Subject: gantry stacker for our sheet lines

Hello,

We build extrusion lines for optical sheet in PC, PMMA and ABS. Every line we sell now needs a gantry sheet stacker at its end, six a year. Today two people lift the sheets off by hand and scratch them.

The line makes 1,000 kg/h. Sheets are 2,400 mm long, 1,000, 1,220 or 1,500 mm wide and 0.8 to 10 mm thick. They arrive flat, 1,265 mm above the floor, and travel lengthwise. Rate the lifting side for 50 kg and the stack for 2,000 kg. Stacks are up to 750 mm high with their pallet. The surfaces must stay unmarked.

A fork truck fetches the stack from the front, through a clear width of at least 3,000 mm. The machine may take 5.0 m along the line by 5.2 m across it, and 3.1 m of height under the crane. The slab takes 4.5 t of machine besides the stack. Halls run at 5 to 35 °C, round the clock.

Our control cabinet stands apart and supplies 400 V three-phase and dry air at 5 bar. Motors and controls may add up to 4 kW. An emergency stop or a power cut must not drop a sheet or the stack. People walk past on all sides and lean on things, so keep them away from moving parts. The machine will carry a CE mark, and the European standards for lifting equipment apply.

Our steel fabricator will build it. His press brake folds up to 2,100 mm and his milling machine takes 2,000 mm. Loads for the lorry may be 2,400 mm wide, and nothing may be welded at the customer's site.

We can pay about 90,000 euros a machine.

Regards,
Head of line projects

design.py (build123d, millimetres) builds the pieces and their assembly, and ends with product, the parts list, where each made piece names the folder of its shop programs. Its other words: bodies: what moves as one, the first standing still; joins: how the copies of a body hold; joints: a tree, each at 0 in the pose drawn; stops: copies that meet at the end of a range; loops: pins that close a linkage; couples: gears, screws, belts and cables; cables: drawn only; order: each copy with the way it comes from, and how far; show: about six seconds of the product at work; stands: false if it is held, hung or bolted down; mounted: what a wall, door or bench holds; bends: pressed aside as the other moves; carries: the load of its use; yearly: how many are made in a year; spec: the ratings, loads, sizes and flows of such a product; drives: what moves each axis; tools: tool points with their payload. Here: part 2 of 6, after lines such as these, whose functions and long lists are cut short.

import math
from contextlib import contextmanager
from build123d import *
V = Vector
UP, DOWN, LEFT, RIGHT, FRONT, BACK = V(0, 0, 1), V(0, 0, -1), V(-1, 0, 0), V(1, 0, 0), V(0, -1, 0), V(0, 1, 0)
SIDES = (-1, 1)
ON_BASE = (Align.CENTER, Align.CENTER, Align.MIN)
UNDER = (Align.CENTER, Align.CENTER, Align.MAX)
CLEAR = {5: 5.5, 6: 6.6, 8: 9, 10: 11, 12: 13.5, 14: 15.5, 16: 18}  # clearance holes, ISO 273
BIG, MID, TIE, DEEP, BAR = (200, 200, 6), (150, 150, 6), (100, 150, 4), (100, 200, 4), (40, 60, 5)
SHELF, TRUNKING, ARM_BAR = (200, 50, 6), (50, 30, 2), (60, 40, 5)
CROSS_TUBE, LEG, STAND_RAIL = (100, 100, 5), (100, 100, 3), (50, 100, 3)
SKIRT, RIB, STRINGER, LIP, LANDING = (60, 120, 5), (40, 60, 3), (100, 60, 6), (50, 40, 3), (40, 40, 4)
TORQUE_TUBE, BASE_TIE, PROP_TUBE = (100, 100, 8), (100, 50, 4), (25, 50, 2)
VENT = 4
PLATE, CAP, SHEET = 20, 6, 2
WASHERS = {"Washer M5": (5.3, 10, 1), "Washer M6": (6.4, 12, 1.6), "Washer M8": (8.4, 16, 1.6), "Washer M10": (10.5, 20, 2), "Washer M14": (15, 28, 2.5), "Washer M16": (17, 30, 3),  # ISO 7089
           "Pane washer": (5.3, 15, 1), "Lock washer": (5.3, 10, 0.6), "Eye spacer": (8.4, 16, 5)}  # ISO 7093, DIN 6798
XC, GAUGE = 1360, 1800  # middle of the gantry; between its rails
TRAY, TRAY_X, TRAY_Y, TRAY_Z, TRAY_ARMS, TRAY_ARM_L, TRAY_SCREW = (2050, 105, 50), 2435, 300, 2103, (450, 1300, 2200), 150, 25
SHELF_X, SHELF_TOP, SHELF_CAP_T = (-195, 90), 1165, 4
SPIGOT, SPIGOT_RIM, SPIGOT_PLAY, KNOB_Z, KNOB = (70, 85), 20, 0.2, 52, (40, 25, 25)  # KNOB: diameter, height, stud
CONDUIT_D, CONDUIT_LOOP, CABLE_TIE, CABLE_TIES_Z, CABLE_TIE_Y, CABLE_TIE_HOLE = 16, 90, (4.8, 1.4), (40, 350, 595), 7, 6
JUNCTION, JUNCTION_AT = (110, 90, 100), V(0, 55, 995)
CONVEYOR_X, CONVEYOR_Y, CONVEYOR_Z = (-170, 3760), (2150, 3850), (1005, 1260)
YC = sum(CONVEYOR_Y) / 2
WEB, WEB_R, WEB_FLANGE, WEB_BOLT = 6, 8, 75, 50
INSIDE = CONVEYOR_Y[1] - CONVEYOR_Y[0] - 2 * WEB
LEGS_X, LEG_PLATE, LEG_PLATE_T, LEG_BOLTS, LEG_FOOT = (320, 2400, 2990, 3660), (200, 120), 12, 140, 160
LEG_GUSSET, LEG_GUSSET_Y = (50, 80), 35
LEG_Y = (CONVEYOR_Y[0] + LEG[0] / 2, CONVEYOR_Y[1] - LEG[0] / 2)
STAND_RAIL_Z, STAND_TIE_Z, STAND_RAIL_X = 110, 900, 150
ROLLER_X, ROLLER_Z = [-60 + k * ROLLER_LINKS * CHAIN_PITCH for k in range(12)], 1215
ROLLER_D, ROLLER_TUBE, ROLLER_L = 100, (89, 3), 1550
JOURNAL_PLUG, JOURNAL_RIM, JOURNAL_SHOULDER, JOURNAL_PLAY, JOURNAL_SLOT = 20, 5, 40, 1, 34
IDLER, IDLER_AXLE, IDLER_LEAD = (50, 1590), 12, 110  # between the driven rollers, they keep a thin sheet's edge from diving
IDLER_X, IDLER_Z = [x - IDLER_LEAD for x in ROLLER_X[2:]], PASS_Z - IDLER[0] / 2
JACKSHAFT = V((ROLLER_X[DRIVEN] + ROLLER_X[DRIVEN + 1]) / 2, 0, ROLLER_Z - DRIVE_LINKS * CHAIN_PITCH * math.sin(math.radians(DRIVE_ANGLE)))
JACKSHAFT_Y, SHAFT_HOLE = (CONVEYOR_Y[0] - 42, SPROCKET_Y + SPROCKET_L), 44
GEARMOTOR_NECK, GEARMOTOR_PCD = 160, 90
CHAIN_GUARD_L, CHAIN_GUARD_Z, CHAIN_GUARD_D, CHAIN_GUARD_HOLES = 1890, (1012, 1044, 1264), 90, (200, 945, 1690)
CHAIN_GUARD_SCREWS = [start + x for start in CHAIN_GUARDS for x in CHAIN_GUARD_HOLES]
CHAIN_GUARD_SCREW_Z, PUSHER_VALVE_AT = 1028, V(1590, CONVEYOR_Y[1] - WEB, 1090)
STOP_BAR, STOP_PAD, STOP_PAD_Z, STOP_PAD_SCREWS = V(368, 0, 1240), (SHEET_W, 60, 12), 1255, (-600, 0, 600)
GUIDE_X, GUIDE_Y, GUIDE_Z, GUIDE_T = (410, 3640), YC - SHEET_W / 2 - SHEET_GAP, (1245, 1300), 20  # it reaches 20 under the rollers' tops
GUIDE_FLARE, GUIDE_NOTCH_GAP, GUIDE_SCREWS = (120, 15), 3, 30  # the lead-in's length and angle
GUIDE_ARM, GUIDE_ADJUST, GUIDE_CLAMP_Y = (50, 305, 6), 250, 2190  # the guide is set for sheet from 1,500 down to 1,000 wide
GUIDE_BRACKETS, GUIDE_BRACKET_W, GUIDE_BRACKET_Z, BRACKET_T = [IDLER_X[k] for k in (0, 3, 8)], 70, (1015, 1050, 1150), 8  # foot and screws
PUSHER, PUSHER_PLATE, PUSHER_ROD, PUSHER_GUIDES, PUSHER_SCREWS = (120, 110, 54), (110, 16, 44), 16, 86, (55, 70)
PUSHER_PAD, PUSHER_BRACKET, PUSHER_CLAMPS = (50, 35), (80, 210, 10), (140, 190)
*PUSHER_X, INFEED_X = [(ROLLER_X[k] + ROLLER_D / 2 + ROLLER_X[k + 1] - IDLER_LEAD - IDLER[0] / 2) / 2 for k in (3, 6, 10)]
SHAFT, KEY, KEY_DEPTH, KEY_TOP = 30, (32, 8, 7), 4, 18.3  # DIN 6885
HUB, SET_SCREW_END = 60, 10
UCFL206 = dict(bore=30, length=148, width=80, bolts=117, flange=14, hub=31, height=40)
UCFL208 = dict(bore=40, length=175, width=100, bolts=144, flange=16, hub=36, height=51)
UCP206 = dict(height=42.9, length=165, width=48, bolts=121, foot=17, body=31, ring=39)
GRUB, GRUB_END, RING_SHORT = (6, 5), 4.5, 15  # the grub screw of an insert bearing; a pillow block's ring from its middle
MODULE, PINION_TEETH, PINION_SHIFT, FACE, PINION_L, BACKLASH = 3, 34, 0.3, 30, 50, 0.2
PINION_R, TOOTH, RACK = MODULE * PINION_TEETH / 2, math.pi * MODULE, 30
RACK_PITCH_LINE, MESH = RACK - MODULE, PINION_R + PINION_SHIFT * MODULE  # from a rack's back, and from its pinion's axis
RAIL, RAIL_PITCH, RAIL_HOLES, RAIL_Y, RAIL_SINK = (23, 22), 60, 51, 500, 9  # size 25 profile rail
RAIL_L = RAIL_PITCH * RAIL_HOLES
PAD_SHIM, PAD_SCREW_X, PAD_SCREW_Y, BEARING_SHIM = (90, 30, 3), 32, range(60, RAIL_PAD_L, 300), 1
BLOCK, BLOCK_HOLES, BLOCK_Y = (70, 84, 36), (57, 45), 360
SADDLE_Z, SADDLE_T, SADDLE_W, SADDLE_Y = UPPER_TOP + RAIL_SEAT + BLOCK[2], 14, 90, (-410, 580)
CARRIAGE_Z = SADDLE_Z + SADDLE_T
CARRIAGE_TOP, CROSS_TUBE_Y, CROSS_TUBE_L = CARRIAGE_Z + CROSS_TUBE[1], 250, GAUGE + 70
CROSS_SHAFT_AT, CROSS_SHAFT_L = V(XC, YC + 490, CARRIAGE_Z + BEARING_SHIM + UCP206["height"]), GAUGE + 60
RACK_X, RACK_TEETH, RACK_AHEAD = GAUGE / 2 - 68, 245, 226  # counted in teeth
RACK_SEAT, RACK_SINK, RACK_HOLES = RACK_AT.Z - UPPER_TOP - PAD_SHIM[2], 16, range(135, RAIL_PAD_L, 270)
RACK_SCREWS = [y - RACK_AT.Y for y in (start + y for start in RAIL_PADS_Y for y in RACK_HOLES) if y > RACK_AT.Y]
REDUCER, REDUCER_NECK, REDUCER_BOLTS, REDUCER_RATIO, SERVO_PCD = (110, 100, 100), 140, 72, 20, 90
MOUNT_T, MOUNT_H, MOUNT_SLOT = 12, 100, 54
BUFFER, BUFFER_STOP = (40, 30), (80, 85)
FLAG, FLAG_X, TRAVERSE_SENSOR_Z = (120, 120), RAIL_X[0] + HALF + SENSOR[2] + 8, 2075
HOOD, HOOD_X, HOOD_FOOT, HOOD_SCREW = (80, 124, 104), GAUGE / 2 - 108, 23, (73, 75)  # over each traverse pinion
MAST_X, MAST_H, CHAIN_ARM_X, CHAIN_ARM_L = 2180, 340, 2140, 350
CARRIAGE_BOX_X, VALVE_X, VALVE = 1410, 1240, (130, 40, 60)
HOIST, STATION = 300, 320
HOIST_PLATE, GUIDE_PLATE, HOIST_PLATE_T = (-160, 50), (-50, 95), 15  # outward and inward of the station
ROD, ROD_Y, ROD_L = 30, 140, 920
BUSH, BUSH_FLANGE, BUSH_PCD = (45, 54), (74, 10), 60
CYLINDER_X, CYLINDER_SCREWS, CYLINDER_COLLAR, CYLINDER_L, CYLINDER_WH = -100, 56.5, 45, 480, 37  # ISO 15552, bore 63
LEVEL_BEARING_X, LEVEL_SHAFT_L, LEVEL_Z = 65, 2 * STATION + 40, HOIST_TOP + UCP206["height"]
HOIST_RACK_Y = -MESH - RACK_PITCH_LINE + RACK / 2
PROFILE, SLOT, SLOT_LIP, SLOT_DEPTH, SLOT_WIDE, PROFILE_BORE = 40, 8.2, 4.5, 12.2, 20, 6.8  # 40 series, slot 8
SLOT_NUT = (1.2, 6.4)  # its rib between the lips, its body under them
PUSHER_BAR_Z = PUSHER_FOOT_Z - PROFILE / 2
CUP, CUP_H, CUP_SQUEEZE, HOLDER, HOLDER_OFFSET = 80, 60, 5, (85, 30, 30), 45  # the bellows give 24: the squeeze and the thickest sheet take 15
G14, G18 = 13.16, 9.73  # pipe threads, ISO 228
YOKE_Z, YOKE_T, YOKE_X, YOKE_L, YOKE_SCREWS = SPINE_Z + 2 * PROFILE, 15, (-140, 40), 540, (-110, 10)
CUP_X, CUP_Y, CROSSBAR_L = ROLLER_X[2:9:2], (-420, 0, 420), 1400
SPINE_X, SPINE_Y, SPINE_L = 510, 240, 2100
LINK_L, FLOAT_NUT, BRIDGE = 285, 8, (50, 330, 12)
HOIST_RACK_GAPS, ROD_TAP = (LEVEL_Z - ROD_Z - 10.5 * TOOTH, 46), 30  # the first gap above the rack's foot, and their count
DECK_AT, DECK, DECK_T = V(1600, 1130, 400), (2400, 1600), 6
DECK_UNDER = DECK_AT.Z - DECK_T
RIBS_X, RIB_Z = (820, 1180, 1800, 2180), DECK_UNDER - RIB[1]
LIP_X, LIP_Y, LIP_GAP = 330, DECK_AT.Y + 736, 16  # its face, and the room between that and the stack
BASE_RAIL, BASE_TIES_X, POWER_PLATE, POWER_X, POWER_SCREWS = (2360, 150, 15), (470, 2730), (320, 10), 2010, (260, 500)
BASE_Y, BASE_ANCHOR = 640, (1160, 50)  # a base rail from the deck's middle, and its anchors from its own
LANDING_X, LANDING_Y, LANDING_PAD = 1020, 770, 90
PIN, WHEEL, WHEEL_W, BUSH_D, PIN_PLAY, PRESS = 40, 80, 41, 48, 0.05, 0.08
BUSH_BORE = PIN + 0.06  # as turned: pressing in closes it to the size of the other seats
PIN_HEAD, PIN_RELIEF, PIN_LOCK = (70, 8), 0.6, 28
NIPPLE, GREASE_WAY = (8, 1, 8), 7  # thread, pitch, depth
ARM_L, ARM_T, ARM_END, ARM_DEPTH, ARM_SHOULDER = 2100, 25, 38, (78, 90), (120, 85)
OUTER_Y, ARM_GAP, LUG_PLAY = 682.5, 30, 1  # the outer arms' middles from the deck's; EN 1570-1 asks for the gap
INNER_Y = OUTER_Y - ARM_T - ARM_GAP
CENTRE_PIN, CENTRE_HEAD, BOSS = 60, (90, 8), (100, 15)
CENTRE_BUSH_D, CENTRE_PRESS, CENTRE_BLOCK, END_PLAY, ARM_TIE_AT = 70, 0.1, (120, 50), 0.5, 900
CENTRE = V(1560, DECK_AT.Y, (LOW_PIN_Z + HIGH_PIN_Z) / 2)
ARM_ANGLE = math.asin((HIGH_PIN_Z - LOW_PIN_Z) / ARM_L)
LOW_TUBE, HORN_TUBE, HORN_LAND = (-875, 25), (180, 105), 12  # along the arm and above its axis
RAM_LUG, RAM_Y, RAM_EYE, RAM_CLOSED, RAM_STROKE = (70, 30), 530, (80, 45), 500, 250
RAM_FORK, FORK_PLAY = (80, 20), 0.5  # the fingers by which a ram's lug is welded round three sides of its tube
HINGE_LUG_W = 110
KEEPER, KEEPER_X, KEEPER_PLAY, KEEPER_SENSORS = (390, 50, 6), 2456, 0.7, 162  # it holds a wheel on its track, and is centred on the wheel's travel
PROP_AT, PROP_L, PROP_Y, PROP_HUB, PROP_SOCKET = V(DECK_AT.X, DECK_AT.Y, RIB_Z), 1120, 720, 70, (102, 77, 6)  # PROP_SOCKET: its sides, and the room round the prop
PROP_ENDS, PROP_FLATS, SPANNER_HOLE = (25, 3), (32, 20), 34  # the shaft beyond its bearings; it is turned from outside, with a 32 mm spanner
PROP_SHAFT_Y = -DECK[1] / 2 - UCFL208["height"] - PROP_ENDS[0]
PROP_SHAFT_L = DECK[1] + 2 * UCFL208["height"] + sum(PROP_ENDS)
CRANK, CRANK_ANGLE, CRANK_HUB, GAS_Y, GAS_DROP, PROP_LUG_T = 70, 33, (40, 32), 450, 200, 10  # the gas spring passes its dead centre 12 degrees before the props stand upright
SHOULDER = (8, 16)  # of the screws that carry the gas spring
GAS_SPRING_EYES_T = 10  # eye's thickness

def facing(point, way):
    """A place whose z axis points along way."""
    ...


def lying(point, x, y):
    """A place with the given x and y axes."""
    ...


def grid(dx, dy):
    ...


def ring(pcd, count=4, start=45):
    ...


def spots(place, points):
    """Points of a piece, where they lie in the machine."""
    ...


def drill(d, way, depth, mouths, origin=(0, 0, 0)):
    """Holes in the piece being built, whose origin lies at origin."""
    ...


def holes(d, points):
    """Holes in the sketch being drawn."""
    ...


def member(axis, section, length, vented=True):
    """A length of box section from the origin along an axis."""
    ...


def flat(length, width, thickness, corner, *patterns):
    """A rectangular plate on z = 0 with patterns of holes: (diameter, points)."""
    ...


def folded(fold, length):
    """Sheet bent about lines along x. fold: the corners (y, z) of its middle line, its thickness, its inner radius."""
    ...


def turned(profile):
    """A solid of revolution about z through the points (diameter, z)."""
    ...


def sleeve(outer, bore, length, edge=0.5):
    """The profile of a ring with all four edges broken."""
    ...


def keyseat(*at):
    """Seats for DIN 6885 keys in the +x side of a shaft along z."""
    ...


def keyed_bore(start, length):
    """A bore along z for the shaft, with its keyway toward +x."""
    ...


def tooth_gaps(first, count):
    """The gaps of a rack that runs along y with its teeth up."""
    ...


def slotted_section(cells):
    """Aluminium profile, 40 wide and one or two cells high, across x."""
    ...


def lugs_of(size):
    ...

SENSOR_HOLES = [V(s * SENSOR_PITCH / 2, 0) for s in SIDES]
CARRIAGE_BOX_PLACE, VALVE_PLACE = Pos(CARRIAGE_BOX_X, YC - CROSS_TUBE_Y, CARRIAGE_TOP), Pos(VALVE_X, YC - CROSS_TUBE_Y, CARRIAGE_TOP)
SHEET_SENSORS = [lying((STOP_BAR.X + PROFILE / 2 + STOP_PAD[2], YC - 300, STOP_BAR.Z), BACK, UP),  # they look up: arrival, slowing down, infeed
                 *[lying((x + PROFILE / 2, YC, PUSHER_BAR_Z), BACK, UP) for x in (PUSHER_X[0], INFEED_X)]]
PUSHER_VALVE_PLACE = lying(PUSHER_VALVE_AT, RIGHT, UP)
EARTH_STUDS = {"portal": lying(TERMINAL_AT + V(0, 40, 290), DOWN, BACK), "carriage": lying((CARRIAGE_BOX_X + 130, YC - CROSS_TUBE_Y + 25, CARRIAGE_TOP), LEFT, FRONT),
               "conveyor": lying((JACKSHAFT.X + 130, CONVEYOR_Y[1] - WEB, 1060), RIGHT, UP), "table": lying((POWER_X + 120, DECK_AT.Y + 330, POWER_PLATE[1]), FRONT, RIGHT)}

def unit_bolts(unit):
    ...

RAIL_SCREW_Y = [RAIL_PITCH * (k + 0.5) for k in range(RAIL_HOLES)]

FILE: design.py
# Carriage

STATIONS = [lying((XC + s * STATION, YC, 0), LEFT * s, BACK * -s) for s in SIDES]  # x points inward
ROD_SPOTS = [V(0, s * ROD_Y) for s in SIDES]
PINION_D = 2 * (MESH + MODULE)
PINION_PROFILE = [(SHAFT + 1, 0), (PINION_D - 1, 0), (PINION_D, 0.5), (PINION_D, FACE - 0.5), (PINION_D - 1, FACE),
                  (HUB, FACE), (HUB, PINION_L - 1), (HUB - 2, PINION_L), (SHAFT + 1, PINION_L), (SHAFT, PINION_L - 0.5), (SHAFT, 0.5)]
LINK_PROFILE = [(0, 0), (ROD - 2, 0), (ROD, 1), (ROD, LINK_L - 1), (ROD - 2, LINK_L), (0, LINK_L)]
PINION_KEY = PINION_L - KEY[0] / 2 - 2 - FACE / 2  # the key's middle from the middle of the teeth
CROSS_SHAFT_KEYS = [CROSS_SHAFT_L / 2 + s * (RACK_X - PINION_KEY) for s in (-1, 0, 1)]
LEVEL_SHAFT_KEYS = [LEVEL_SHAFT_L / 2 + s * (STATION - PINION_KEY) for s in SIDES]


def make_saddle():  # both are faced underneath in one set-up, after welding
    middle = sum(SADDLE_Y) / 2
    blocks = [V(0, s * BLOCK_Y - middle) + p for s in SIDES for p in grid(*BLOCK_HOLES)]
    bearing = [(0, CROSS_SHAFT_AT.Y - YC - middle + p.X) for p in unit_bolts(UCP206)]
    hood = [(s * (GAUGE / 2 - HOOD_X - HOOD_SCREW[0]), CROSS_SHAFT_AT.Y - YC - middle + k * HOOD_SCREW[1]) for s in SIDES for k in SIDES]  # on both edges, to suit either side
    return flat(SADDLE_W, SADDLE_Y[1] - SADDLE_Y[0], SADDLE_T, 8, (CLEAR[8], blocks), (14, bearing), (5, hood))


def make_rear_cross_tube():
    return member("X", CROSS_TUBE, CROSS_TUBE_L, vented=False)


def make_front_cross_tube():
    origin = (XC - CROSS_TUBE_L / 2, YC - CROSS_TUBE_Y, CARRIAGE_Z + CROSS_TUBE[1] / 2)
    with BuildPart() as tube:
        add(make_rear_cross_tube())
        drill(5, DOWN, CROSS_TUBE[2], spots(CARRIAGE_BOX_PLACE, lugs_of(JUNCTION)) + spots(VALVE_PLACE, lugs_of(VALVE)) + [EARTH_STUDS["carriage"].position], origin)
    return tube.part


def station_outline(outward, inward):
    with Locations(((outward + inward) / 2, 0)):
        RectangleRounded(inward - outward, 2 * CROSS_TUBE_Y + 60, 15)
    RectangleRounded(50, 176, 6, mode=Mode.SUBTRACT)  # room for pinion and rack
    holes(BUSH[0], ROD_SPOTS)  # H7, for flanged ball bushes LMF30
    holes(6, [p + q for p in ROD_SPOTS for q in ring(BUSH_PCD)])


def make_hoist_plate():
    with BuildPart() as plate:
        with BuildSketch():
            station_outline(*HOIST_PLATE)
            holes(CYLINDER_COLLAR + 1, [(CYLINDER_X, 0)])
            holes(CLEAR[8], [V(CYLINDER_X, 0) + p for p in grid(CYLINDER_SCREWS, CYLINDER_SCREWS)])
        extrude(amount=HOIST_PLATE_T)
    return plate.part


def make_guide_plate():
    with BuildPart() as plate:
        with BuildSketch():
            station_outline(*GUIDE_PLATE)
            holes(14, [(LEVEL_BEARING_X, p.X) for p in unit_bolts(UCP206)])
        extrude(amount=HOIST_PLATE_T)
    return plate.part


def make_reducer_mount():  # its origin is on the cross shaft, which drops into the slot
    reach = CROSS_SHAFT_AT.Y - YC - CROSS_TUBE_Y - CROSS_TUBE[0] / 2
    with BuildPart() as plate:
        with BuildSketch() as outline:
            Polygon((-reach, -35), (-60, -MOUNT_H / 2), (52, -MOUNT_H / 2), (52, MOUNT_H / 2), (-reach, MOUNT_H / 2), align=None)
            fillet(outline.vertices().group_by(Axis.X)[-1], 6)
            with Locations((0, MOUNT_H / 2)):
                SlotCenterToCenter(MOUNT_H, MOUNT_SLOT, rotation=90, mode=Mode.SUBTRACT)
            holes(CLEAR[8], grid(REDUCER_BOLTS + 8, REDUCER_BOLTS))
        extrude(amount=MOUNT_T)
    return plate.part


HOOD_FOLD = ([(s * y, z) for s in SIDES for y, z in [(HOOD[1] / 2, HOOD[2]), (HOOD[1] / 2, SHEET / 2), (HOOD[1] / 2 + HOOD_FOOT, SHEET / 2)][::s]], SHEET, SHEET)


def make_pinion_hood():
    with BuildPart() as hood:
        add(folded(HOOD_FOLD, HOOD[0]))
        drill(CLEAR[5], UP, SHEET, [(HOOD_SCREW[0], s * HOOD_SCREW[1], 0) for s in SIDES])
    return hood.part


def make_hood_cheek():  # its slot drops over the cross shaft
    with BuildPart() as cheek:
        with BuildSketch():
            RectangleRounded(HOOD[1] + SHEET, HOOD[2] + SHEET / 2, 2 * SHEET, align=(Align.CENTER, Align.MIN))
            SlotCenterToCenter(2 * (CROSS_SHAFT_AT.Z - CARRIAGE_Z), SHAFT + 6, rotation=90, mode=Mode.SUBTRACT)
        extrude(amount=SHEET / 2, both=True)
    return cheek.part


def make_sensor_flag():
    return flat(*FLAG, CAP, 3)


def make_chain_mast():
    return member("Z", ARM_BAR, MAST_H)


def make_chain_arm():
    with BuildPart() as arm:
        add(member("X", BAR, CHAIN_ARM_L, vented=False))
        drill(5, DOWN, BAR[2], [(TRAY_X - CHAIN_ARM_X + s * TRAY_SCREW, 0, BAR[1] / 2) for s in SIDES])
    return arm.part


def keyed_shaft(length, keys):
    with BuildPart() as shaft:
        Cylinder(SHAFT / 2, length, align=ON_BASE)
        chamfer(shaft.edges().filter_by(GeomType.CIRCLE), 1)
        keyseat(*keys)
    return shaft.part


def make_cross_shaft():
    return keyed_shaft(CROSS_SHAFT_L, CROSS_SHAFT_KEYS)


def make_levelling_shaft():
    return keyed_shaft(LEVEL_SHAFT_L, LEVEL_SHAFT_KEYS)


def make_pinion():
    base = PINION_R * math.cos(math.radians(20))
    involute = lambda r: math.tan(math.acos(base / r)) - math.acos(base / r)
    gap_width = TOOTH / 2 + BACKLASH - 2 * PINION_SHIFT * MODULE * math.tan(math.radians(20))
    half_gap = lambda r: math.degrees(gap_width / 2 / PINION_R - involute(PINION_R) + involute(r))
    flank = [V(r, 0).rotate(Axis.Z, half_gap(r)) for r in (MESH - MODULE, MESH, MESH + MODULE + 0.2)]
    root = V(MESH - 1.25 * MODULE, flank[0].Y - 0.5)
    with BuildSketch() as gap:
        with BuildLine():
            ThreePointArc(*flank)
            Polyline((root.X, 0), root, flank[0])
            Line(flank[2], (flank[2].X + 1, 0))
            mirror(about=Plane.XZ)
        make_face()
    with BuildPart() as pinion:
        add(turned(PINION_PROFILE))
        with BuildSketch():
            with PolarLocations(0, PINION_TEETH, 180 / PINION_TEETH):
                add(gap.sketch)
        extrude(amount=FACE, mode=Mode.SUBTRACT)
        keyed_bore(0, PINION_L)
        drill(8, LEFT, HUB / 2 - KEY_TOP + 1, [(HUB / 2, 0, PINION_L - SET_SCREW_END)])
    return pinion.part


# Hoist and cup frame

def make_guide_rod():
    with BuildPart() as rod:
        Cylinder(ROD / 2, ROD_L, align=ON_BASE)
        chamfer(rod.edges().filter_by(GeomType.CIRCLE), 1)
        drill(12, UP, ROD_TAP, [(0, 0, 0)])
        drill(12, DOWN, ROD_TAP, [(0, 0, ROD_L)])
    return rod.part


def make_hoist_rack():
    with BuildPart() as rack:
        Box(RACK, ROD_L, RACK, align=(Align.CENTER, Align.MIN, Align.MIN))
        tooth_gaps(*HOIST_RACK_GAPS)
        drill(12, BACK, ROD_TAP, [(0, 0, RACK / 2)])
        drill(12, FRONT, ROD_TAP, [(0, ROD_L, RACK / 2)])
    return rack.part


def make_lift_link():
    with BuildPart() as link:
        add(turned(LINK_PROFILE))
        drill(12, UP, ROD_TAP, [(0, 0, 0)])
        drill(16, DOWN, ROD_TAP, [(0, 0, LINK_L)])  # M16 x 1.5
    return link.part


def make_rod_bridge():
    return flat(*BRIDGE, 20, (CLEAR[12], ROD_SPOTS + [V(0, HOIST_RACK_Y)]))


def make_yoke():
    with BuildPart() as yoke:
        with BuildSketch():
            with Locations((sum(YOKE_X) / 2, 0)):
                RectangleRounded(YOKE_X[1] - YOKE_X[0], YOKE_L, 20)
            holes(CLEAR[12], ROD_SPOTS + [V(0, s * HOIST_RACK_Y) for s in SIDES] + [V(CYLINDER_X, 0)])
            holes(CLEAR[8], [(x, s * SPINE_Y) for x in YOKE_SCREWS for s in SIDES])
        extrude(amount=YOKE_T)
    return yoke.part


def make_spine():
    with BuildPart() as spine:
        extrude(slotted_section(2), SPINE_L)
    return spine.part


def make_crossbar():
    with BuildPart() as bar:
        extrude(slotted_section(1), CROSSBAR_L)
        drill(CLEAR[8], UP, PROFILE, [(CROSSBAR_L / 2 + s * SPINE_Y, 0, -PROFILE / 2) for s in SIDES])
    return bar.part


def make_cup_holder():  # its origin is under the crossbar's slot, in which the tongue runs
    length, width, height = HOLDER
    with BuildPart() as holder:
        with Locations((HOLDER_OFFSET / 2, 0)):
            Box(length, width, height, align=UNDER)
        Box(SLOT - 0.4, width, 2, align=ON_BASE)
        drill(CLEAR[8], UP, height + 2, [(0, 0, -height)])
        drill(G14, UP, 13.5, [(HOLDER_OFFSET, 0, -height)])
        drill(G18, DOWN, 9, [(HOLDER_OFFSET, 0, 0)])
        drill(8.8, DOWN, height, [(HOLDER_OFFSET, 0, 0)])
    return holder.part


# Conveyor

SIDE_H = CONVEYOR_Z[1] - CONVEYOR_Z[0]
SIDE_FOLDS = [([(-s * WEB_FLANGE, WEB / 2), (-s * WEB / 2, WEB / 2), (-s * WEB / 2, SIDE_H)], WEB, WEB_R) for s in SIDES]
CHAIN_GUARD_FOLD = ([(SHEET / 2, CHAIN_GUARD_Z[0]), (SHEET / 2, CHAIN_GUARD_Z[1]), (CHAIN_GUARD_D, CHAIN_GUARD_Z[1]), (CHAIN_GUARD_D, CHAIN_GUARD_Z[2] - SHEET / 2), (0, CHAIN_GUARD_Z[2] - SHEET / 2)], SHEET, SHEET)
GUARD_END = (CHAIN_GUARD_D + SHEET / 2, CHAIN_GUARD_Z[2] - CHAIN_GUARD_Z[1] + SHEET / 2)
GUIDE_BRACKET_H = GUIDE_Z[1] - GUIDE_BRACKET_Z[0] - BRACKET_T / 2
GUIDE_BRACKET_FOLD = ([(-BRACKET_T / 2, 0), (-BRACKET_T / 2, GUIDE_BRACKET_H), (GUIDE_Y - GUIDE_T - 5 - CONVEYOR_Y[0], GUIDE_BRACKET_H)], BRACKET_T, 1.5 * BRACKET_T)
GUIDE_BEND = V(GUIDE_X[1] - GUIDE_X[0], -GUIDE_T / 2)
GUIDE_FOLD = ([(0, GUIDE_BEND.Y), tuple(GUIDE_BEND)[:2], tuple(GUIDE_BEND + V(GUIDE_FLARE[0], 0).rotate(Axis.Z, -GUIDE_FLARE[1]))[:2]], GUIDE_T, GUIDE_T)
GUIDE_NOTCHES = [(d + 2 * GUIDE_NOTCH_GAP, V(z - GUIDE_Z[0], x - GUIDE_X[0])) for d, xs, z in ((ROLLER_D, ROLLER_X[2:], ROLLER_Z), (IDLER[0], IDLER_X, IDLER_Z)) for x in xs]
ROLLER_SLOTS = [[(JOURNAL_SLOT, V(x - CONVEYOR_X[0], 0, ROLLER_Z - CONVEYOR_Z[0]), V(x - CONVEYOR_X[0], 0, SIDE_H)) for x in xs] for xs in (ROLLER_X[:1], ROLLER_X)]  # the rollers drop into them
BARS_X = (*PUSHER_X, INFEED_X)
BAR_ENDS = [(STOP_BAR.X, STOP_BAR.Z - k * PROFILE) for k in range(2)] + [(x, PUSHER_BAR_Z) for x in BARS_X]
JOURNAL_SEAT = (INSIDE - ROLLER_L) / 2 - UCFL206["height"] - JOURNAL_PLAY  # from the tube's end to the shoulder by the bearing
JOURNAL_L = {"idle": JOURNAL_SEAT + UCFL206["height"] - 2, "end": YC - ROLLER_L / 2 - JACKSHAFT_Y[0], "drive": JACKSHAFT_Y[1] - YC - ROLLER_L / 2}
SPROCKET_KEY = KEY[0] / 2 + 3  # the key's middle from the shaft's end
JACKSHAFT_KEYS = [CONVEYOR_Y[1] - WEB - GEARMOTOR_NECK - JACKSHAFT_Y[0], JACKSHAFT_Y[1] - JACKSHAFT_Y[0] - SPROCKET_KEY]
PUSHER_PAD_PROFILE = [(CLEAR[8], 0), (30, 0), (30, 7), (PUSHER_PAD[0], 7), (PUSHER_PAD[0], PUSHER_PAD[1] - 2), (PUSHER_PAD[0] - 4, PUSHER_PAD[1]), (CLEAR[8], PUSHER_PAD[1])]
PUSHER_HOLES = [p + FRONT * (PUSHER[1] / 2) for p in grid(*PUSHER_SCREWS)]  # from the cylinder's face


def conveyor_side(front):
    s = SIDES[not front]
    origin = (CONVEYOR_X[0], 0, CONVEYOR_Z[0])
    across = lambda d, points: drill(d, BACK * -s, WEB, [(x, 0, z) for x, z in points], origin)
    with BuildPart() as side:
        add(folded(SIDE_FOLDS[not front], CONVEYOR_X[1] - CONVEYOR_X[0]))
        across(CLEAR[14], [(x + p.X, ROLLER_Z) for x in ROLLER_X for p in unit_bolts(UCFL206)])
        across(SHAFT_HOLE, [(JACKSHAFT.X, JACKSHAFT.Z)])
        across(CLEAR[8], BAR_ENDS + [(x, IDLER_Z) for x in IDLER_X])
        with BuildSketch(Plane.XZ):
            for width, a, b in ROLLER_SLOTS[not front]:
                SlotCenterPoint((b.X, b.Z), (a.X, a.Z), width)
        extrude(amount=WEB, both=True, mode=Mode.SUBTRACT)
        if front:
            across(CLEAR[14], [(JACKSHAFT.X + p.X, JACKSHAFT.Z) for p in unit_bolts(UCFL206)])
            across(6, [(x, z) for x in GUIDE_BRACKETS for z in GUIDE_BRACKET_Z[1:]])
        else:
            across(CLEAR[8], [(JACKSHAFT.X + p.X, JACKSHAFT.Z + p.Y) for p in ring(GEARMOTOR_PCD)])
            across(6, [(x, CHAIN_GUARD_SCREW_Z) for x in CHAIN_GUARD_SCREWS])
            across(5, [(p.X, p.Z) for p in spots(PUSHER_VALVE_PLACE, lugs_of(VALVE)) + [EARTH_STUDS["conveyor"].position]])
        drill(CLEAR[10], UP, WEB, [(x + k * LEG_BOLTS / 2, -s * WEB_BOLT, CONVEYOR_Z[0]) for x in LEGS_X for k in SIDES], origin)
    return side.part


def make_front_side():
    return conveyor_side(True)


def make_rear_side():
    return conveyor_side(False)


def make_leg():
    return member("Z", LEG, CONVEYOR_Z[0] - 2 * LEG_PLATE_T)


def make_leg_foot():
    return flat(LEG_FOOT + 40, LEG_FOOT, LEG_PLATE_T, 10, (CLEAR[16], [(s * (LEG_FOOT / 2 - 3), 0) for s in SIDES]))


def make_leg_plate():
    return flat(*LEG_PLATE, LEG_PLATE_T, 10, (CLEAR[10] + 1.5, [(s * LEG_BOLTS / 2, 0) for s in SIDES]))


def make_leg_gusset():
    width, height = LEG_GUSSET
    with BuildPart() as plate:
        with BuildSketch():
            Polygon((6, 0), (width, 0), (width, 6), (6, height), (0, height), (0, 6), align=None)
        extrude(amount=CAP / 2, both=True)
    return plate.part


def make_stand_rail():
    return member("X", STAND_RAIL, CONVEYOR_X[1] - STAND_RAIL_X, vented=False)


def make_stand_tie():
    return member("Y", STAND_RAIL, LEG_Y[1] - LEG_Y[0] - LEG[1])


def make_roller_tube():
    d, wall = ROLLER_TUBE
    with BuildPart() as tube:
        with BuildSketch():
            Circle(d / 2)
            Circle(d / 2 - wall, mode=Mode.SUBTRACT)
        extrude(amount=ROLLER_L)
        drill(VENT, LEFT, wall + 1, [(d / 2, 0, ROLLER_L / 2)])
    return tube.part


def make_roller_cover():
    with BuildPart() as cover:
        with BuildSketch():
            Circle(ROLLER_D / 2)
            Circle(ROLLER_TUBE[0] / 2 + 0.05, mode=Mode.SUBTRACT)
        extrude(amount=ROLLER_L - 20)
    return cover.part


def journal_profile(kind):
    """The plug lies below z = 0, in the tube."""
    d, plug, length = ROLLER_TUBE[0], ROLLER_TUBE[0] - 2 * ROLLER_TUBE[1] - 0.3, JOURNAL_L[kind]
    return [(0, -JOURNAL_PLUG), (plug - 2, -JOURNAL_PLUG), (plug, 1 - JOURNAL_PLUG), (plug, 0), (d, 0), (d, JOURNAL_RIM - 1), (d - 2, JOURNAL_RIM), (JOURNAL_SHOULDER, JOURNAL_RIM),
            (JOURNAL_SHOULDER, JOURNAL_SEAT - 1), (JOURNAL_SHOULDER - 2, JOURNAL_SEAT), (SHAFT, JOURNAL_SEAT), (SHAFT, length - 1), (SHAFT - 2, length), (0, length)]


def make_idle_journal():
    return turned(journal_profile("idle"))


def make_end_journal():
    return turned(journal_profile("end"))


def make_drive_journal():
    with BuildPart() as journal:
        add(turned(journal_profile("drive")))
        keyseat(JOURNAL_L["drive"] - SPROCKET_KEY)
    return journal.part


def make_jackshaft():
    return keyed_shaft(JACKSHAFT_Y[1] - JACKSHAFT_Y[0], JACKSHAFT_KEYS)


def make_chain_guard():
    with BuildPart() as guard:
        add(folded(CHAIN_GUARD_FOLD, CHAIN_GUARD_L))
        drill(CLEAR[6], BACK, SHEET, [(x, 0, CHAIN_GUARD_SCREW_Z) for x in CHAIN_GUARD_HOLES])
    return guard.part


def make_guard_end():
    return flat(*GUARD_END, SHEET, 2 * SHEET)


def conveyor_bar(cells):
    with BuildPart() as bar:
        extrude(slotted_section(cells), INSIDE)
        for x, way in ((0, RIGHT), (INSIDE, LEFT)):
            drill(8, way, 28, [(x, 0, (k - (cells - 1) / 2) * PROFILE) for k in range(cells)])
    return bar.part


def make_pusher_bar():  # the pusher is slid along it to suit the sheet's width; a third bar carries the infeed's sensor
    return conveyor_bar(1)


def make_stop_bar():  # two screws at each end keep a sheet's knock from twisting it
    return conveyor_bar(2)


def make_stop_pad():
    with BuildPart() as pad:
        Box(*STOP_PAD, align=ON_BASE)
        drill(CLEAR[8], UP, STOP_PAD[2], [(x, STOP_BAR.Z - STOP_PAD_Z, 0) for x in STOP_PAD_SCREWS])
        drill(5, UP, STOP_PAD[2], [(p.Y - YC, p.Z - STOP_PAD_Z, 0) for p in spots(SHEET_SENSORS[0], SENSOR_HOLES)])
    return pad.part


def make_guide_rail():  # its height runs along x and its length along y; its face is z = 0
    height = GUIDE_Z[1] - GUIDE_Z[0]
    with BuildPart() as rail:
        add(folded(GUIDE_FOLD, height))
        with BuildSketch():
            for d, at in GUIDE_NOTCHES:
                with Locations(at):
                    Circle(d / 2)
        extrude(amount=-GUIDE_T, mode=Mode.SUBTRACT)
        drill(6, LEFT, 20, [(height, x - GUIDE_X[0] + s * GUIDE_SCREWS / 2, -GUIDE_T / 2) for x in GUIDE_BRACKETS for s in SIDES])
    return rail.part


def make_guide_arm():  # its origin is on the guide's face
    width, length, thickness = GUIDE_ARM
    with BuildPart() as arm:
        with BuildSketch():
            RectangleRounded(width, length, 5, align=(Align.CENTER, Align.MAX))
            holes(CLEAR[6], [(s * GUIDE_SCREWS / 2, -GUIDE_T / 2) for s in SIDES])
            with Locations((0, GUIDE_CLAMP_Y - GUIDE_Y - GUIDE_ADJUST / 2)):
                SlotCenterToCenter(GUIDE_ADJUST, CLEAR[8], rotation=90, mode=Mode.SUBTRACT)
        extrude(amount=thickness)
    return arm.part


def make_guide_bracket():
    with BuildPart() as bracket:
        add(folded(GUIDE_BRACKET_FOLD, GUIDE_BRACKET_W))
        drill(CLEAR[6] + 0.4, FRONT, BRACKET_T, [(GUIDE_BRACKET_W / 2, 0, z - GUIDE_BRACKET_Z[0]) for z in GUIDE_BRACKET_Z[1:]])
        drill(18, FRONT, BRACKET_T, [(GUIDE_BRACKET_W / 2, 0, IDLER_Z - GUIDE_BRACKET_Z[0])])  # room for the head of an idler's screw
        drill(8, DOWN, BRACKET_T, [(GUIDE_BRACKET_W / 2, GUIDE_CLAMP_Y - CONVEYOR_Y[0], GUIDE_Z[1] - GUIDE_BRACKET_Z[0])])
    return bracket.part


def make_pusher_bracket():
    face = BACK * (PUSHER_BRACKET[1] / 2)
    return flat(*PUSHER_BRACKET, 5, (6, [face + p for p in PUSHER_HOLES]), (CLEAR[8], [face + FRONT * y for y in PUSHER_CLAMPS]))


def make_pusher_pad():
    return turned(PUSHER_PAD_PROFILE)


# Scissor table

def arm_point(sign, along, above, y=0):
    """A point of the inner (sign 1) or the outer (sign -1) arms, with the table down."""
    cos, sin = math.cos(ARM_ANGLE), math.sin(ARM_ANGLE)
    return CENTRE + V(sign * (along * cos - above * sin), y, along * sin + above * cos)


LOW_END, HIGH_END = -ARM_L / 2, ARM_L / 2
RAM_FOOT, RAM_HEAD = [(u + TORQUE_TUBE[0] / 2 + RAM_LUG[0], v - RAM_LUG[1]) for u, v in (LOW_TUBE, HORN_TUBE)]
RAM_AXIS = arm_point(-1, *RAM_HEAD) - arm_point(1, *RAM_FOOT)
HINGE_GRIP, RAM_GRIP = ARM_T + 2 * (LUG_PLAY + PLATE), RAM_EYE[1] + 2 * (LUG_PLAY + PLATE)
CENTRE_BUSH_L, WHEEL_GRIP = ARM_T + 2 * BOSS[1], ARM_T + WHEEL_W + 1

CENTRE_HEAD_Y, CENTRE_BOLT_Y = OUTER_Y + CENTRE_BUSH_L / 2 + END_PLAY, INNER_Y - (ARM_T + CENTRE_BLOCK[1]) / 2
CENTRE_GRIP, CENTRE_SPAN = CENTRE_HEAD_Y - CENTRE_BOLT_Y + CENTRE_BLOCK[1] / 2 - 2, 2 * CENTRE_BOLT_Y - CENTRE_BLOCK[1]
KEEPER_Y, KEEPER_Z = WHEEL_GRIP - ARM_T / 2 + 12, WHEEL + KEEPER_PLAY + KEEPER[2] / 2
KEEPER_FOLD = ([(KEEPER[2] / 2, 0), (KEEPER[2] / 2, KEEPER_Z), (-KEEPER[1], KEEPER_Z)], KEEPER[2], WEB_R)
CIRCLIP_GROOVE = (37.5, 1.85)  # DIN 471, shaft 40
STRINGER_X = [(DECK_AT.X - DECK[0] / 2 + SKIRT[0], RIBS_X[0] - RIB[0] / 2), (RIBS_X[-1] + RIB[0] / 2, DECK_AT.X + DECK[0] / 2 - SKIRT[0])]
BASE_SPAN = 2 * BASE_Y - BASE_RAIL[1]
ARM_BUSH_PROFILE, WHEEL_BUSH_PROFILE = sleeve(BUSH_D + PRESS, BUSH_BORE, ARM_T), sleeve(BUSH_D + PRESS, BUSH_BORE, WHEEL_W)
WHEEL_PROFILE, THRUST_RING_PROFILE = sleeve(WHEEL, BUSH_D, WHEEL_W, 1), sleeve(CENTRE_HEAD[0], CENTRE_PIN + 0.2, ARM_GAP - BOSS[1] - END_PLAY)
CENTRE_BUSH_PROFILE = sleeve(CENTRE_BUSH_D + CENTRE_PRESS, CENTRE_PIN + CENTRE_PRESS, CENTRE_BUSH_L)
CRANK_WAY, CRANK_Y = RIGHT.rotate(Axis.Y, -CRANK_ANGLE), GAS_Y - GAS_SPRING_EYES_T / 2 - WASHERS["Eye spacer"][2]  # the faces of crank and lug
CRANK_PIN, GAS_ANCHOR = PROP_AT + CRANK_WAY * CRANK + BACK * GAS_Y, V(RIBS_X[2], DECK_AT.Y + GAS_Y, RIB_Z - GAS_DROP)
PROP_SCREWS = [(s * PROP_Y, DOWN, PROP_TUBE[1]) for s in SIDES] + [(CRANK_Y - PLATE / 2, -CRANK_WAY, CRANK_HUB[0])]  # place along the shaft, side, and the seat of the head


def make_base_rail():
    with BuildPart() as rail:
        Box(*BASE_RAIL, align=ON_BASE)
        drill(CLEAR[16], UP, BASE_RAIL[2], [(s * BASE_ANCHOR[0], BASE_ANCHOR[1], 0) for s in SIDES])
    return rail.part


def make_wheel_keeper():  # the table's sensors look at the wheel's pin through its two windows
    length, _, thickness = KEEPER
    windows = [V(length / 2 + s * KEEPER_SENSORS, 0, WHEEL / 2) for s in SIDES]
    with BuildPart() as keeper:
        add(folded(KEEPER_FOLD, length))
        drill(14, BACK, thickness, windows)
        drill(5, BACK, thickness, [at + UP * p.X for at in windows for p in SENSOR_HOLES])
    return keeper.part


def make_base_tie():
    return member("Y", BASE_TIE, BASE_SPAN, vented=False)


def make_power_plate():
    return flat(POWER_PLATE[0], BASE_SPAN, POWER_PLATE[1], 3, (8, grid(*POWER_SCREWS)), (5, [EARTH_STUDS["table"].position - V(POWER_X, DECK_AT.Y, POWER_PLATE[1])]))


def make_landing_pad():
    return flat(LANDING_PAD, LANDING_PAD, BASE_RAIL[2], 3)


def make_landing_post():
    return member("Z", LANDING, DECK_UNDER - SKIRT[1] - BASE_RAIL[2], vented=False)


def pin_seat(at, toward):
    """The H7 bore for a pin, and the tapped hole of the screw that locks it."""
    holes(PIN, [at])
    holes(6, [V(at) + toward * PIN_LOCK])


def make_hinge_lug():
    with BuildPart() as lug:
        with BuildSketch():
            with BuildLine():
                JernArc((ARM_END, 0), (0, 1), ARM_END, 180)
                Polyline((-ARM_END, 0), (-HINGE_LUG_W / 2, -WHEEL / 2), (HINGE_LUG_W / 2, -WHEEL / 2), (ARM_END, 0))
            make_face()
            pin_seat((0, 0), RIGHT)
        extrude(amount=PLATE / 2, both=True)
    return lug.part


def make_ram_lug():
    reach, drop = RAM_LUG
    mouth = TORQUE_TUBE[1] + 2 * FORK_PLAY
    tip, side = -reach - RAM_FORK[0], mouth / 2 + RAM_FORK[1]
    with BuildPart() as lug:
        with BuildSketch():
            with BuildLine():
                JernArc((0, -RAM_EYE[0] / 2), (1, 0), RAM_EYE[0] / 2, 180)
                Polyline((0, RAM_EYE[0] / 2), (-reach, drop + side), (tip, drop + side), (tip, drop - side), (-reach, drop - side), (0, -RAM_EYE[0] / 2))
            make_face()
            with Locations((-reach - TORQUE_TUBE[0] / 2, drop)):
                RectangleRounded(TORQUE_TUBE[0], mouth, 2 * TORQUE_TUBE[2], mode=Mode.SUBTRACT)
            pin_seat((0, 0), LEFT)
        extrude(amount=PLATE / 2, both=True)
    return lug.part


def arm_outline(*hump):
    """An arm with its low end toward -x."""
    with BuildLine() as outline:
        JernArc((LOW_END, ARM_END), (-1, 0), ARM_END, 180)
        Polyline((LOW_END, -ARM_END), (0, -ARM_DEPTH[1]), (HIGH_END, -ARM_END))
        JernArc((HIGH_END, -ARM_END), (1, 0), ARM_END, 180)
        Polyline((HIGH_END, ARM_END), *hump, (0, ARM_DEPTH[0]), (LOW_END + ARM_SHOULDER[0], ARM_SHOULDER[1]), (LOW_END, ARM_END))
    return outline.edges()


def make_inner_arm():
    with BuildPart() as arm:
        with BuildSketch():
            make_face(arm_outline())
            holes(BUSH_D, [(LOW_END, 0)])
            holes(CENTRE_PIN, [(0, 0)])
            pin_seat((HIGH_END, 0), LEFT)
        extrude(amount=ARM_T / 2, both=True)
    return arm.part


def make_outer_arm():
    (u, v), half = HORN_TUBE, TORQUE_TUBE[0] / 2 + HORN_LAND
    with BuildPart() as arm:
        with BuildSketch():
            make_face(arm_outline((u + half + 80, 66), (u + half, v + half), (u - half, v + half), (u - half - 40, ARM_DEPTH[0])))
            holes(BUSH_D, [(HIGH_END, 0)])
            holes(CENTRE_BUSH_D, [(0, 0)])
            pin_seat((LOW_END, 0), RIGHT)
        extrude(amount=ARM_T / 2, both=True)
    return arm.part


def make_centre_boss():  # one on each side of an outer arm
    with BuildPart() as boss:
        with BuildSketch():
            Circle(BOSS[0] / 2)
            holes(CENTRE_BUSH_D, [(0, 0)])
        extrude(amount=BOSS[1] / 2, both=True)
    return boss.part


def make_centre_block():  # it holds the centre pin in an inner arm, with a bolt across both
    side, thickness = CENTRE_BLOCK
    with BuildPart() as block:
        Box(side, side, thickness)
        Cylinder(CENTRE_PIN / 2, thickness, mode=Mode.SUBTRACT)
        drill(CLEAR[12], FRONT, side / 2, [(0, side / 2, 0)])
        drill(12, BACK, side / 2, [(0, -side / 2, 0)])
    return block.part


def make_centre_tube():  # it takes the moment of the two centre pins
    return member("Y", CROSS_TUBE, CENTRE_SPAN)


def make_arm_tie():
    return member("Y", RIB, 2 * INNER_Y - ARM_T)


def make_inner_tube():
    return member("Y", TORQUE_TUBE, 2 * INNER_Y - ARM_T)


def make_outer_tube():
    return member("Y", TORQUE_TUBE, 2 * OUTER_Y - ARM_T)


def pin_profile(grip, clipped=False, size=PIN, head_size=PIN_HEAD):
    """The head lies above z = 0."""
    d, (head, high), tip = size - PIN_PLAY, head_size, -grip - 7 * clipped
    groove = [(d, -grip - CIRCLIP_GROOVE[1]), (CIRCLIP_GROOVE[0], -grip - CIRCLIP_GROOVE[1]), (CIRCLIP_GROOVE[0], -grip), (d, -grip)] * clipped
    relief = [(d, -CIRCLIP_GROOVE[1]), (d - PIN_RELIEF, -CIRCLIP_GROOVE[1]), (d - PIN_RELIEF, 0)]
    return [(0, tip), (d - 3, tip), (d, tip + 1.5), *groove, *relief, (head, 0), (head, high - 1), (head - 2, high), (0, high)]


def grease_way(outlet, size=PIN, head_size=PIN_HEAD):
    """From the nipple in a pin's head to the middle of its bush."""
    drill(NIPPLE[0], DOWN, NIPPLE[2], [(0, 0, head_size[1])])
    drill(GREASE_WAY, DOWN, head_size[1] + outlet + 4, [(0, 0, head_size[1])])
    drill(4, LEFT, size / 2, [(size / 2, 0, -outlet)])


def greased_pin(grip, outlet, clipped=False):
    with BuildPart() as pin:
        add(turned(pin_profile(grip, clipped)))
        drill(CLEAR[6], UP, PIN_HEAD[1], [(PIN_LOCK, 0, 0)])
        grease_way(outlet)
    return pin.part


def make_hinge_pin():
    return greased_pin(HINGE_GRIP, HINGE_GRIP / 2)


def make_ram_pin():
    return greased_pin(RAM_GRIP, RAM_GRIP / 2)


def make_centre_pin():
    with BuildPart() as pin:
        add(turned(pin_profile(CENTRE_GRIP, False, CENTRE_PIN, CENTRE_HEAD)))
        grease_way(CENTRE_BUSH_L / 2, CENTRE_PIN, CENTRE_HEAD)
        drill(12.5, LEFT, CENTRE_PIN, [(CENTRE_PIN / 2, 0, CENTRE_BOLT_Y - CENTRE_HEAD_Y)])
    return pin.part


def make_centre_bush():
    return turned(CENTRE_BUSH_PROFILE)


def make_wheel_pin():
    return greased_pin(WHEEL_GRIP, WHEEL_GRIP - WHEEL_W / 2, True)


def make_arm_bush():
    return turned(ARM_BUSH_PROFILE)


def make_wheel_bush():
    return turned(WHEEL_BUSH_PROFILE)


def make_wheel():
    return turned(WHEEL_PROFILE)


def make_thrust_ring():
    return turned(THRUST_RING_PROFILE)


def mitred_skirt(length):
    """Along x from its middle, with its long face toward -y."""
    with BuildPart() as skirt:
        with Locations((-length / 2, 0)):
            add(member("X", SKIRT, length))
        for s in SIDES:
            split(bisect_by=Plane((s * (length - SKIRT[0]) / 2, 0, 0), z_dir=(-s, -1, 0)))
    return skirt.part


def make_long_skirt():
    shaft = V(0, -SKIRT[0] / 2, PROP_AT.Z - DECK_UNDER + SKIRT[1] / 2)
    with BuildPart() as skirt:
        add(mitred_skirt(DECK[0]))
        drill(SHAFT_HOLE, BACK, SKIRT[0], [shaft])
        drill(CLEAR[14], BACK, SKIRT[2], [shaft + p for p in unit_bolts(UCFL208)])
        drill(SPANNER_HOLE, FRONT, SKIRT[2], [shaft + p + BACK * SKIRT[0] for p in unit_bolts(UCFL208)])
    return skirt.part


def make_end_skirt():
    return mitred_skirt(DECK[1])


def make_deck_rib():
    return member("Y", RIB, DECK[1] - 2 * SKIRT[0])


def make_hinge_stringer():
    return member("X", STRINGER, STRINGER_X[0][1] - STRINGER_X[0][0])


def make_track_stringer():
    return member("X", STRINGER, STRINGER_X[1][1] - STRINGER_X[1][0])


def make_deck_plate():
    return flat(DECK[0] - 16, DECK[1] - 16, DECK_T, 5)


def make_deck_lip():
    return member("X", LIP, DECK_AT.X + DECK[0] / 2 - LIP_X - 8)


def make_lip_cap():
    return flat(LIP[0], LIP[1], SHELF_CAP_T, 2 * LIP[2])


def make_prop_shaft():  # along z from its front end, with x up
    across, length = PROP_FLATS
    with BuildPart() as shaft:
        Cylinder(PIN / 2, PROP_SHAFT_L, align=ON_BASE)
        chamfer(shaft.edges().filter_by(GeomType.CIRCLE), 1)
        with GridLocations(across + PIN, 1, 2, 1):
            Box(PIN, PIN, length, align=ON_BASE, mode=Mode.SUBTRACT)
        for y, side, _ in PROP_SCREWS:
            out = V(side.Z, side.X)
            drill(8, -out, 30, [out * (PIN / 2) + UP * (y - PROP_SHAFT_Y)])
    return shaft.part


def make_service_prop():
    return member("X", PROP_TUBE, PROP_L - PROP_HUB, vented=False)


def make_prop_hub():  # swung down, its heel meets the deck plate
    (width, depth, _), heel = PROP_TUBE, DECK_UNDER - PROP_AT.Z
    with BuildPart() as hub:
        with BuildSketch():
            Polygon((-heel, 0), (-heel, -30), (-30, -depth), (PROP_HUB, -depth), (PROP_HUB, 0), align=None)
            Circle(PIN)
            holes(PIN + 0.4, [(0, 0)])
        extrude(amount=width / 2, both=True)
        drill(CLEAR[8], BACK, depth, [(0, -depth, 0)])
    return hub.part


def make_prop_crank():
    back, half = CRANK_HUB
    with BuildPart() as crank:
        with BuildSketch():
            with BuildLine():
                JernArc((CRANK, -14), (1, 0), 14, 180)
                Polyline((CRANK, 14), (10, half + 6), (-back, half), (-back, -half), (10, -half - 6), (CRANK, -14))
            make_face()
            holes(PIN + 0.4, [(0, 0)])
            holes(6, [(CRANK, 0)])
        extrude(amount=PLATE / 2, both=True)
        drill(CLEAR[8], RIGHT, back, [(-back, 0, 0)])
    return crank.part


def make_prop_socket():
    length, width, room = PROP_SOCKET
    with BuildPart() as socket:
        with BuildSketch():
            RectangleRounded(length, width, 8)
            RectangleRounded(PROP_TUBE[1] + 2 * room, PROP_TUBE[0] + 2 * room, 4, mode=Mode.SUBTRACT)
        extrude(amount=PLATE)
    return socket.part


def make_prop_lug():  # it hangs from a rib, with the gas spring's pin at its origin
    with BuildPart() as lug:
        with BuildSketch():
            with BuildLine():
                JernArc((-12, 0), (0, -1), 12, 180)
                Polyline((12, 0), (RIB[0] / 2, GAS_DROP), (-RIB[0] / 2, GAS_DROP), (-12, 0))
            make_face()
            holes(6, [(0, 0)])
        extrude(amount=PROP_LUG_T)
    return lug.part


# Standard parts

def hexagon(across, start, height):
    with BuildSketch(Plane.XY.offset(start)) as flats:
        RegularPolygon(across / 2, 6, major_radius=False)
    return extrude(flats.sketch, height, mode=Mode.PRIVATE)


def make_bolt(d, length):  # ISO 4017
    across, height = {6: (10, 4), 10: (16, 6.4), 12: (18, 7.5), 14: (21, 8.8), 16: (24, 10), 20: (30, 12.5)}[d]
    with BuildPart() as bolt:
        add(hexagon(across, 0, height))
        Cylinder(d / 2, length, align=UNDER)
    return bolt.part


def make_cap_screw(d, length):  # ISO 4762
    head, key = {5: (8.5, 4), 6: (10, 5), 8: (13, 6), 12: (18, 10)}[d]
    with BuildPart() as screw:
        Cylinder(head / 2, d, align=ON_BASE)
        Cylinder(d / 2, length, align=UNDER)
        add(hexagon(key, d * 0.45, d), mode=Mode.SUBTRACT)
    return screw.part


def make_button_screw(d, length):  # ISO 7380
    head, height, key = {5: (9.5, 2.75, 3), 6: (10.5, 3.3, 4), 8: (14, 4.4, 5)}[d]
    with BuildPart() as screw:
        add(turned([(0, -length), (d, -length), (d, 0), (head, 0), (head, height * 0.2), (head * 0.55, height), (0, height)]))
        add(hexagon(key, height * 0.3, d), mode=Mode.SUBTRACT)
    return screw.part


def make_set_screw(d, length):  # ISO 4026
    with BuildPart() as screw:
        Cylinder(d / 2, length, align=UNDER)
        add(hexagon(d / 2, -length * 0.4, d), mode=Mode.SUBTRACT)
    return screw.part


def make_shoulder_screw():  # ISO 7379; its shoulder's seat is z = 0
    d, length = SHOULDER
    with BuildPart() as screw:
        add(turned([(0, -11), (6, -11), (6, 0), (d - 0.02, 0), (d - 0.02, length), (13, length), (13, length + 5.5), (0, length + 5.5)]))
        add(hexagon(4, length + 2.2, d), mode=Mode.SUBTRACT)
    return screw.part


def make_star_knob():  # its stud's tip is z = 0
    d, height, stud = KNOB
    with BuildPart() as knob:
        Cylinder(4, stud, align=ON_BASE)
        with Locations((0, 0, stud)):
            Cylinder(d / 4, height, align=ON_BASE)
        with BuildSketch(Plane.XY.offset(stud + height / 2)) as star:
            Circle(d / 2)
            holes(d / 3, ring(1.1 * d, 7))
            fillet(star.vertices(), 2)
        extrude(amount=height / 2)
    return knob.part


def make_cable_tie():  # through the trunking's side walls, round its face and the conduit
    (width, thickness), left = CABLE_TIE, TRUNKING[0] / 2 + CONDUIT_D
    inside = (left + TRUNKING[0] / 2, CABLE_TIE_Y - thickness / 2 + TRUNKING[1] / 2)
    with BuildPart() as tie:
        with BuildSketch():
            with Locations((-CONDUIT_D / 2, (inside[1] - TRUNKING[1]) / 2)):
                RectangleRounded(inside[0] + 2 * thickness, inside[1] + 2 * thickness, 2 * thickness)
                RectangleRounded(*inside, thickness / 2, mode=Mode.SUBTRACT)
        extrude(amount=width / 2, both=True)
        with Locations((-left - thickness, -TRUNKING[1] / 4)):
            Box(5, 8, 8, align=(Align.MAX, Align.CENTER, Align.CENTER))
    return tie.part


def make_pad_shim():
    return flat(*PAD_SHIM, 2, (CLEAR[6] + 0.4, [(s * PAD_SCREW_X, 0) for s in SIDES]))


def make_bearing_shim():
    return flat(UCP206["length"], UCP206["width"], BEARING_SHIM, 2, (17, unit_bolts(UCP206)))


def make_nut(d, across, height):
    with BuildPart() as nut:
        add(hexagon(across, 0, height))
        Cylinder(d / 2, height, align=ON_BASE, mode=Mode.SUBTRACT)
    return nut.part


def make_washer(size):
    bore, outer, thickness = size
    return turned([(bore, 0), (outer, 0), (outer, thickness), (bore, thickness)])


def make_anchor(grip):  # what stands above the concrete, with washer and nut
    with BuildPart() as anchor:
        Cylinder(8, grip + 24, align=ON_BASE)
        with Locations((0, 0, grip)):
            Cylinder(15, 3, align=ON_BASE)
        add(hexagon(24, grip + 3, 15))
    return anchor.part


def make_key():  # DIN 6885 A
    with BuildPart() as key:
        with BuildSketch():
            SlotOverall(KEY[0], KEY[1])
        extrude(amount=KEY[2])
    return key.part


def make_circlip():  # DIN 471
    with BuildPart() as clip:
        with BuildSketch():
            with Locations((-1, 0)):
                Circle(22.2)
            with Locations((21.5, 5), (21.5, -5)):
                Circle(3.6)
                Circle(1.25, mode=Mode.SUBTRACT)
            Circle(CIRCLIP_GROOVE[0] / 2, mode=Mode.SUBTRACT)
            Rectangle(30, 2.4, align=(Align.MIN, Align.CENTER), mode=Mode.SUBTRACT)
        extrude(amount=1.75)
    return clip.part


def make_grease_nipple():  # DIN 71412 A
    with BuildPart() as nipple:
        add(turned([(0, -5.5), (NIPPLE[0], -5.5), (NIPPLE[0], 3), (4.5, 4), (4.5, 6), (6.5, 7.5), (4, 10), (0, 10)]))
        add(hexagon(9, 0, 3))
    return nipple.part


def make_slot_nut(d):  # its origin is on the profile's face, which looks along +z
    with BuildPart() as nut:
        with BuildSketch(Plane.YZ):
            side = [(3.9, SLOT_NUT[0] - SLOT_LIP), (3.9, -SLOT_LIP), (6.75, -SLOT_LIP), (6.75, -SLOT_LIP - 4), (4.35, -SLOT_LIP - SLOT_NUT[1])]
            Polygon(*side[::-1], *[(-y, z) for y, z in side], align=None)
        extrude(amount=11, both=True)
        drill(d, DOWN, SLOT_DEPTH, [(0, 0, 0)])
    return nut.part


def bearing_ring(bore, length, middle):
    """The inner ring of an insert bearing, with its row of balls as a rib."""
    rim = bore + 10
    return [(bore, 0), (rim, 0), (rim, middle - 4), (rim + 8, middle - 4), (rim + 8, middle + 4), (rim, middle + 4), (rim, length), (bore, length)]


def bearing_room(bore, length, middle):
    rim = bore + 10.1
    return turned([(0, -5), (rim, -5), (rim, middle - 4.05), (rim + 8, middle - 4.05), (rim + 8, middle + 4.05), (rim, middle + 4.05), (rim, length), (0, length)])


def make_flange_housing(unit):
    with BuildPart() as housing:
        with BuildSketch():
            Circle(unit["width"] / 2)
            with Locations(*unit_bolts(unit)):
                Circle((unit["length"] - unit["bolts"]) / 2)
            make_hull()
            holes(16, unit_bolts(unit))
        extrude(amount=unit["flange"])
        Cone(unit["width"] / 2 - 1, unit["width"] / 2 - 4, unit["hub"], align=ON_BASE)
        add(bearing_room(unit["bore"], unit["height"], unit["hub"] * 0.6), mode=Mode.SUBTRACT)
    return housing.part


def grubbed_ring(profile, bore, end):
    with BuildPart() as inner:
        add(turned(profile))
        chamfer(inner.edges().filter_by(GeomType.CIRCLE).group_by(SortBy.RADIUS)[0], 0.6)
        drill(GRUB[0], LEFT, GRUB[1] + 1, [(bore / 2 + GRUB[1], 0, end - GRUB_END)])
    return inner.part


def make_flange_ring(unit):
    return grubbed_ring([(d, max(z, 2)) for d, z in bearing_ring(unit["bore"], unit["height"], unit["hub"] * 0.6)], unit["bore"], unit["height"])


def make_pillow_housing():  # its origin is on the shaft, which runs along z; the foot lies toward -y
    high, length, width, bolts, foot, body, long = UCP206.values()
    with BuildPart() as housing:
        with Locations((0, -high, 0)):
            Box(length, foot, width, align=(Align.CENTER, Align.MIN, Align.CENTER))
        fillet(housing.edges().filter_by(Axis.Y), 14)
        with BuildSketch():
            Circle(high - 2)
            Polygon((-high - 3, foot - high), (high + 3, foot - high), (high - 2, 0), (2 - high, 0), align=None)
        extrude(amount=body / 2, both=True)
        with Locations((0, 0, -RING_SHORT)):
            add(bearing_room(SHAFT, long, RING_SHORT), mode=Mode.SUBTRACT)
        drill(17, BACK, foot, [p + FRONT * high for p in unit_bolts(UCP206)])
    return housing.part


def make_pillow_ring():
    long = UCP206["ring"]
    return grubbed_ring([(d, z - RING_SHORT) for d, z in bearing_ring(SHAFT, long, RING_SHORT)], SHAFT, long - RING_SHORT)


def rail_section(play):
    w, waist, h = RAIL[0] / 2 + play, 8.3 + play, RAIL[1]
    side = [(w, 0), (w, 10), (waist, 12.8), (waist, 15), (w, 17.6), (w, h + play)]
    with BuildSketch(Plane.XZ) as section:
        Polygon(*side, *[(-x, z) for x, z in reversed(side)], align=None)
    return section.sketch


def make_rail():
    with BuildPart() as rail:
        extrude(rail_section(0), -RAIL_L)
        drill(7, DOWN, RAIL[1], [(0, y, RAIL[1]) for y in RAIL_SCREW_Y])
        drill(11, DOWN, RAIL_SINK, [(0, y, RAIL[1]) for y in RAIL_SCREW_Y])
    return rail.part


def make_rail_block():
    width, length, height = BLOCK
    with BuildPart() as block:
        with Locations((0, 0, height)):
            Box(width, 58, 14, align=UNDER)
        with Locations((0, 0, 5.5)):
            Box(47, length, height - 7, align=ON_BASE)
        extrude(rail_section(0.05), length / 2, both=True, mode=Mode.SUBTRACT)
        drill(8, DOWN, 14, [p + UP * height for p in grid(*BLOCK_HOLES)])
    return block.part


def make_rack():
    with BuildPart() as rack:
        Box(RACK, RACK_TEETH * TOOTH, RACK, align=(Align.CENTER, Align.MIN, Align.MIN))
        tooth_gaps(0, RACK_TEETH + 1)
        drill(CLEAR[8], DOWN, RACK, [(0, y, RACK) for y in RACK_SCREWS])
        drill(14, DOWN, RACK_SINK, [(0, y, RACK) for y in RACK_SCREWS])
    return rack.part


def make_buffer():
    return turned([(0, -16), (8, -16), (8, 0), (BUFFER[0], 0), (BUFFER[0], BUFFER[1] - 4), (BUFFER[0] - 8, BUFFER[1]), (0, BUFFER[1])])


def make_reducer_case():  # the output runs along z, the input along +x
    long, wide, high = REDUCER
    with BuildPart() as case:
        Box(high, wide, long)
        fillet(case.edges().filter_by(Axis.Z), 6)
        with BuildSketch(Plane.YZ):
            Circle(38)
        extrude(amount=REDUCER_NECK - 30)
        with BuildSketch(Plane.YZ.offset(REDUCER_NECK)):
            RectangleRounded(80, 80, 6)
        extrude(amount=-30)
        with Locations((0, 0, -long / 2)):
            add(bearing_room(40, long, long / 2), mode=Mode.SUBTRACT)
        with Locations(facing((20, 0, 0), RIGHT)):
            add(bearing_room(26, REDUCER_NECK, 56), mode=Mode.SUBTRACT)
        drill(70, LEFT, 4, [(REDUCER_NECK, 0, 0)])
        drill(6, LEFT, 16, [(REDUCER_NECK, p.X, p.Y) for p in ring(SERVO_PCD)])
        drill(8, DOWN, 16, [p + UP * (long / 2) for p in grid(REDUCER_BOLTS, REDUCER_BOLTS + 8)])
    return case.part
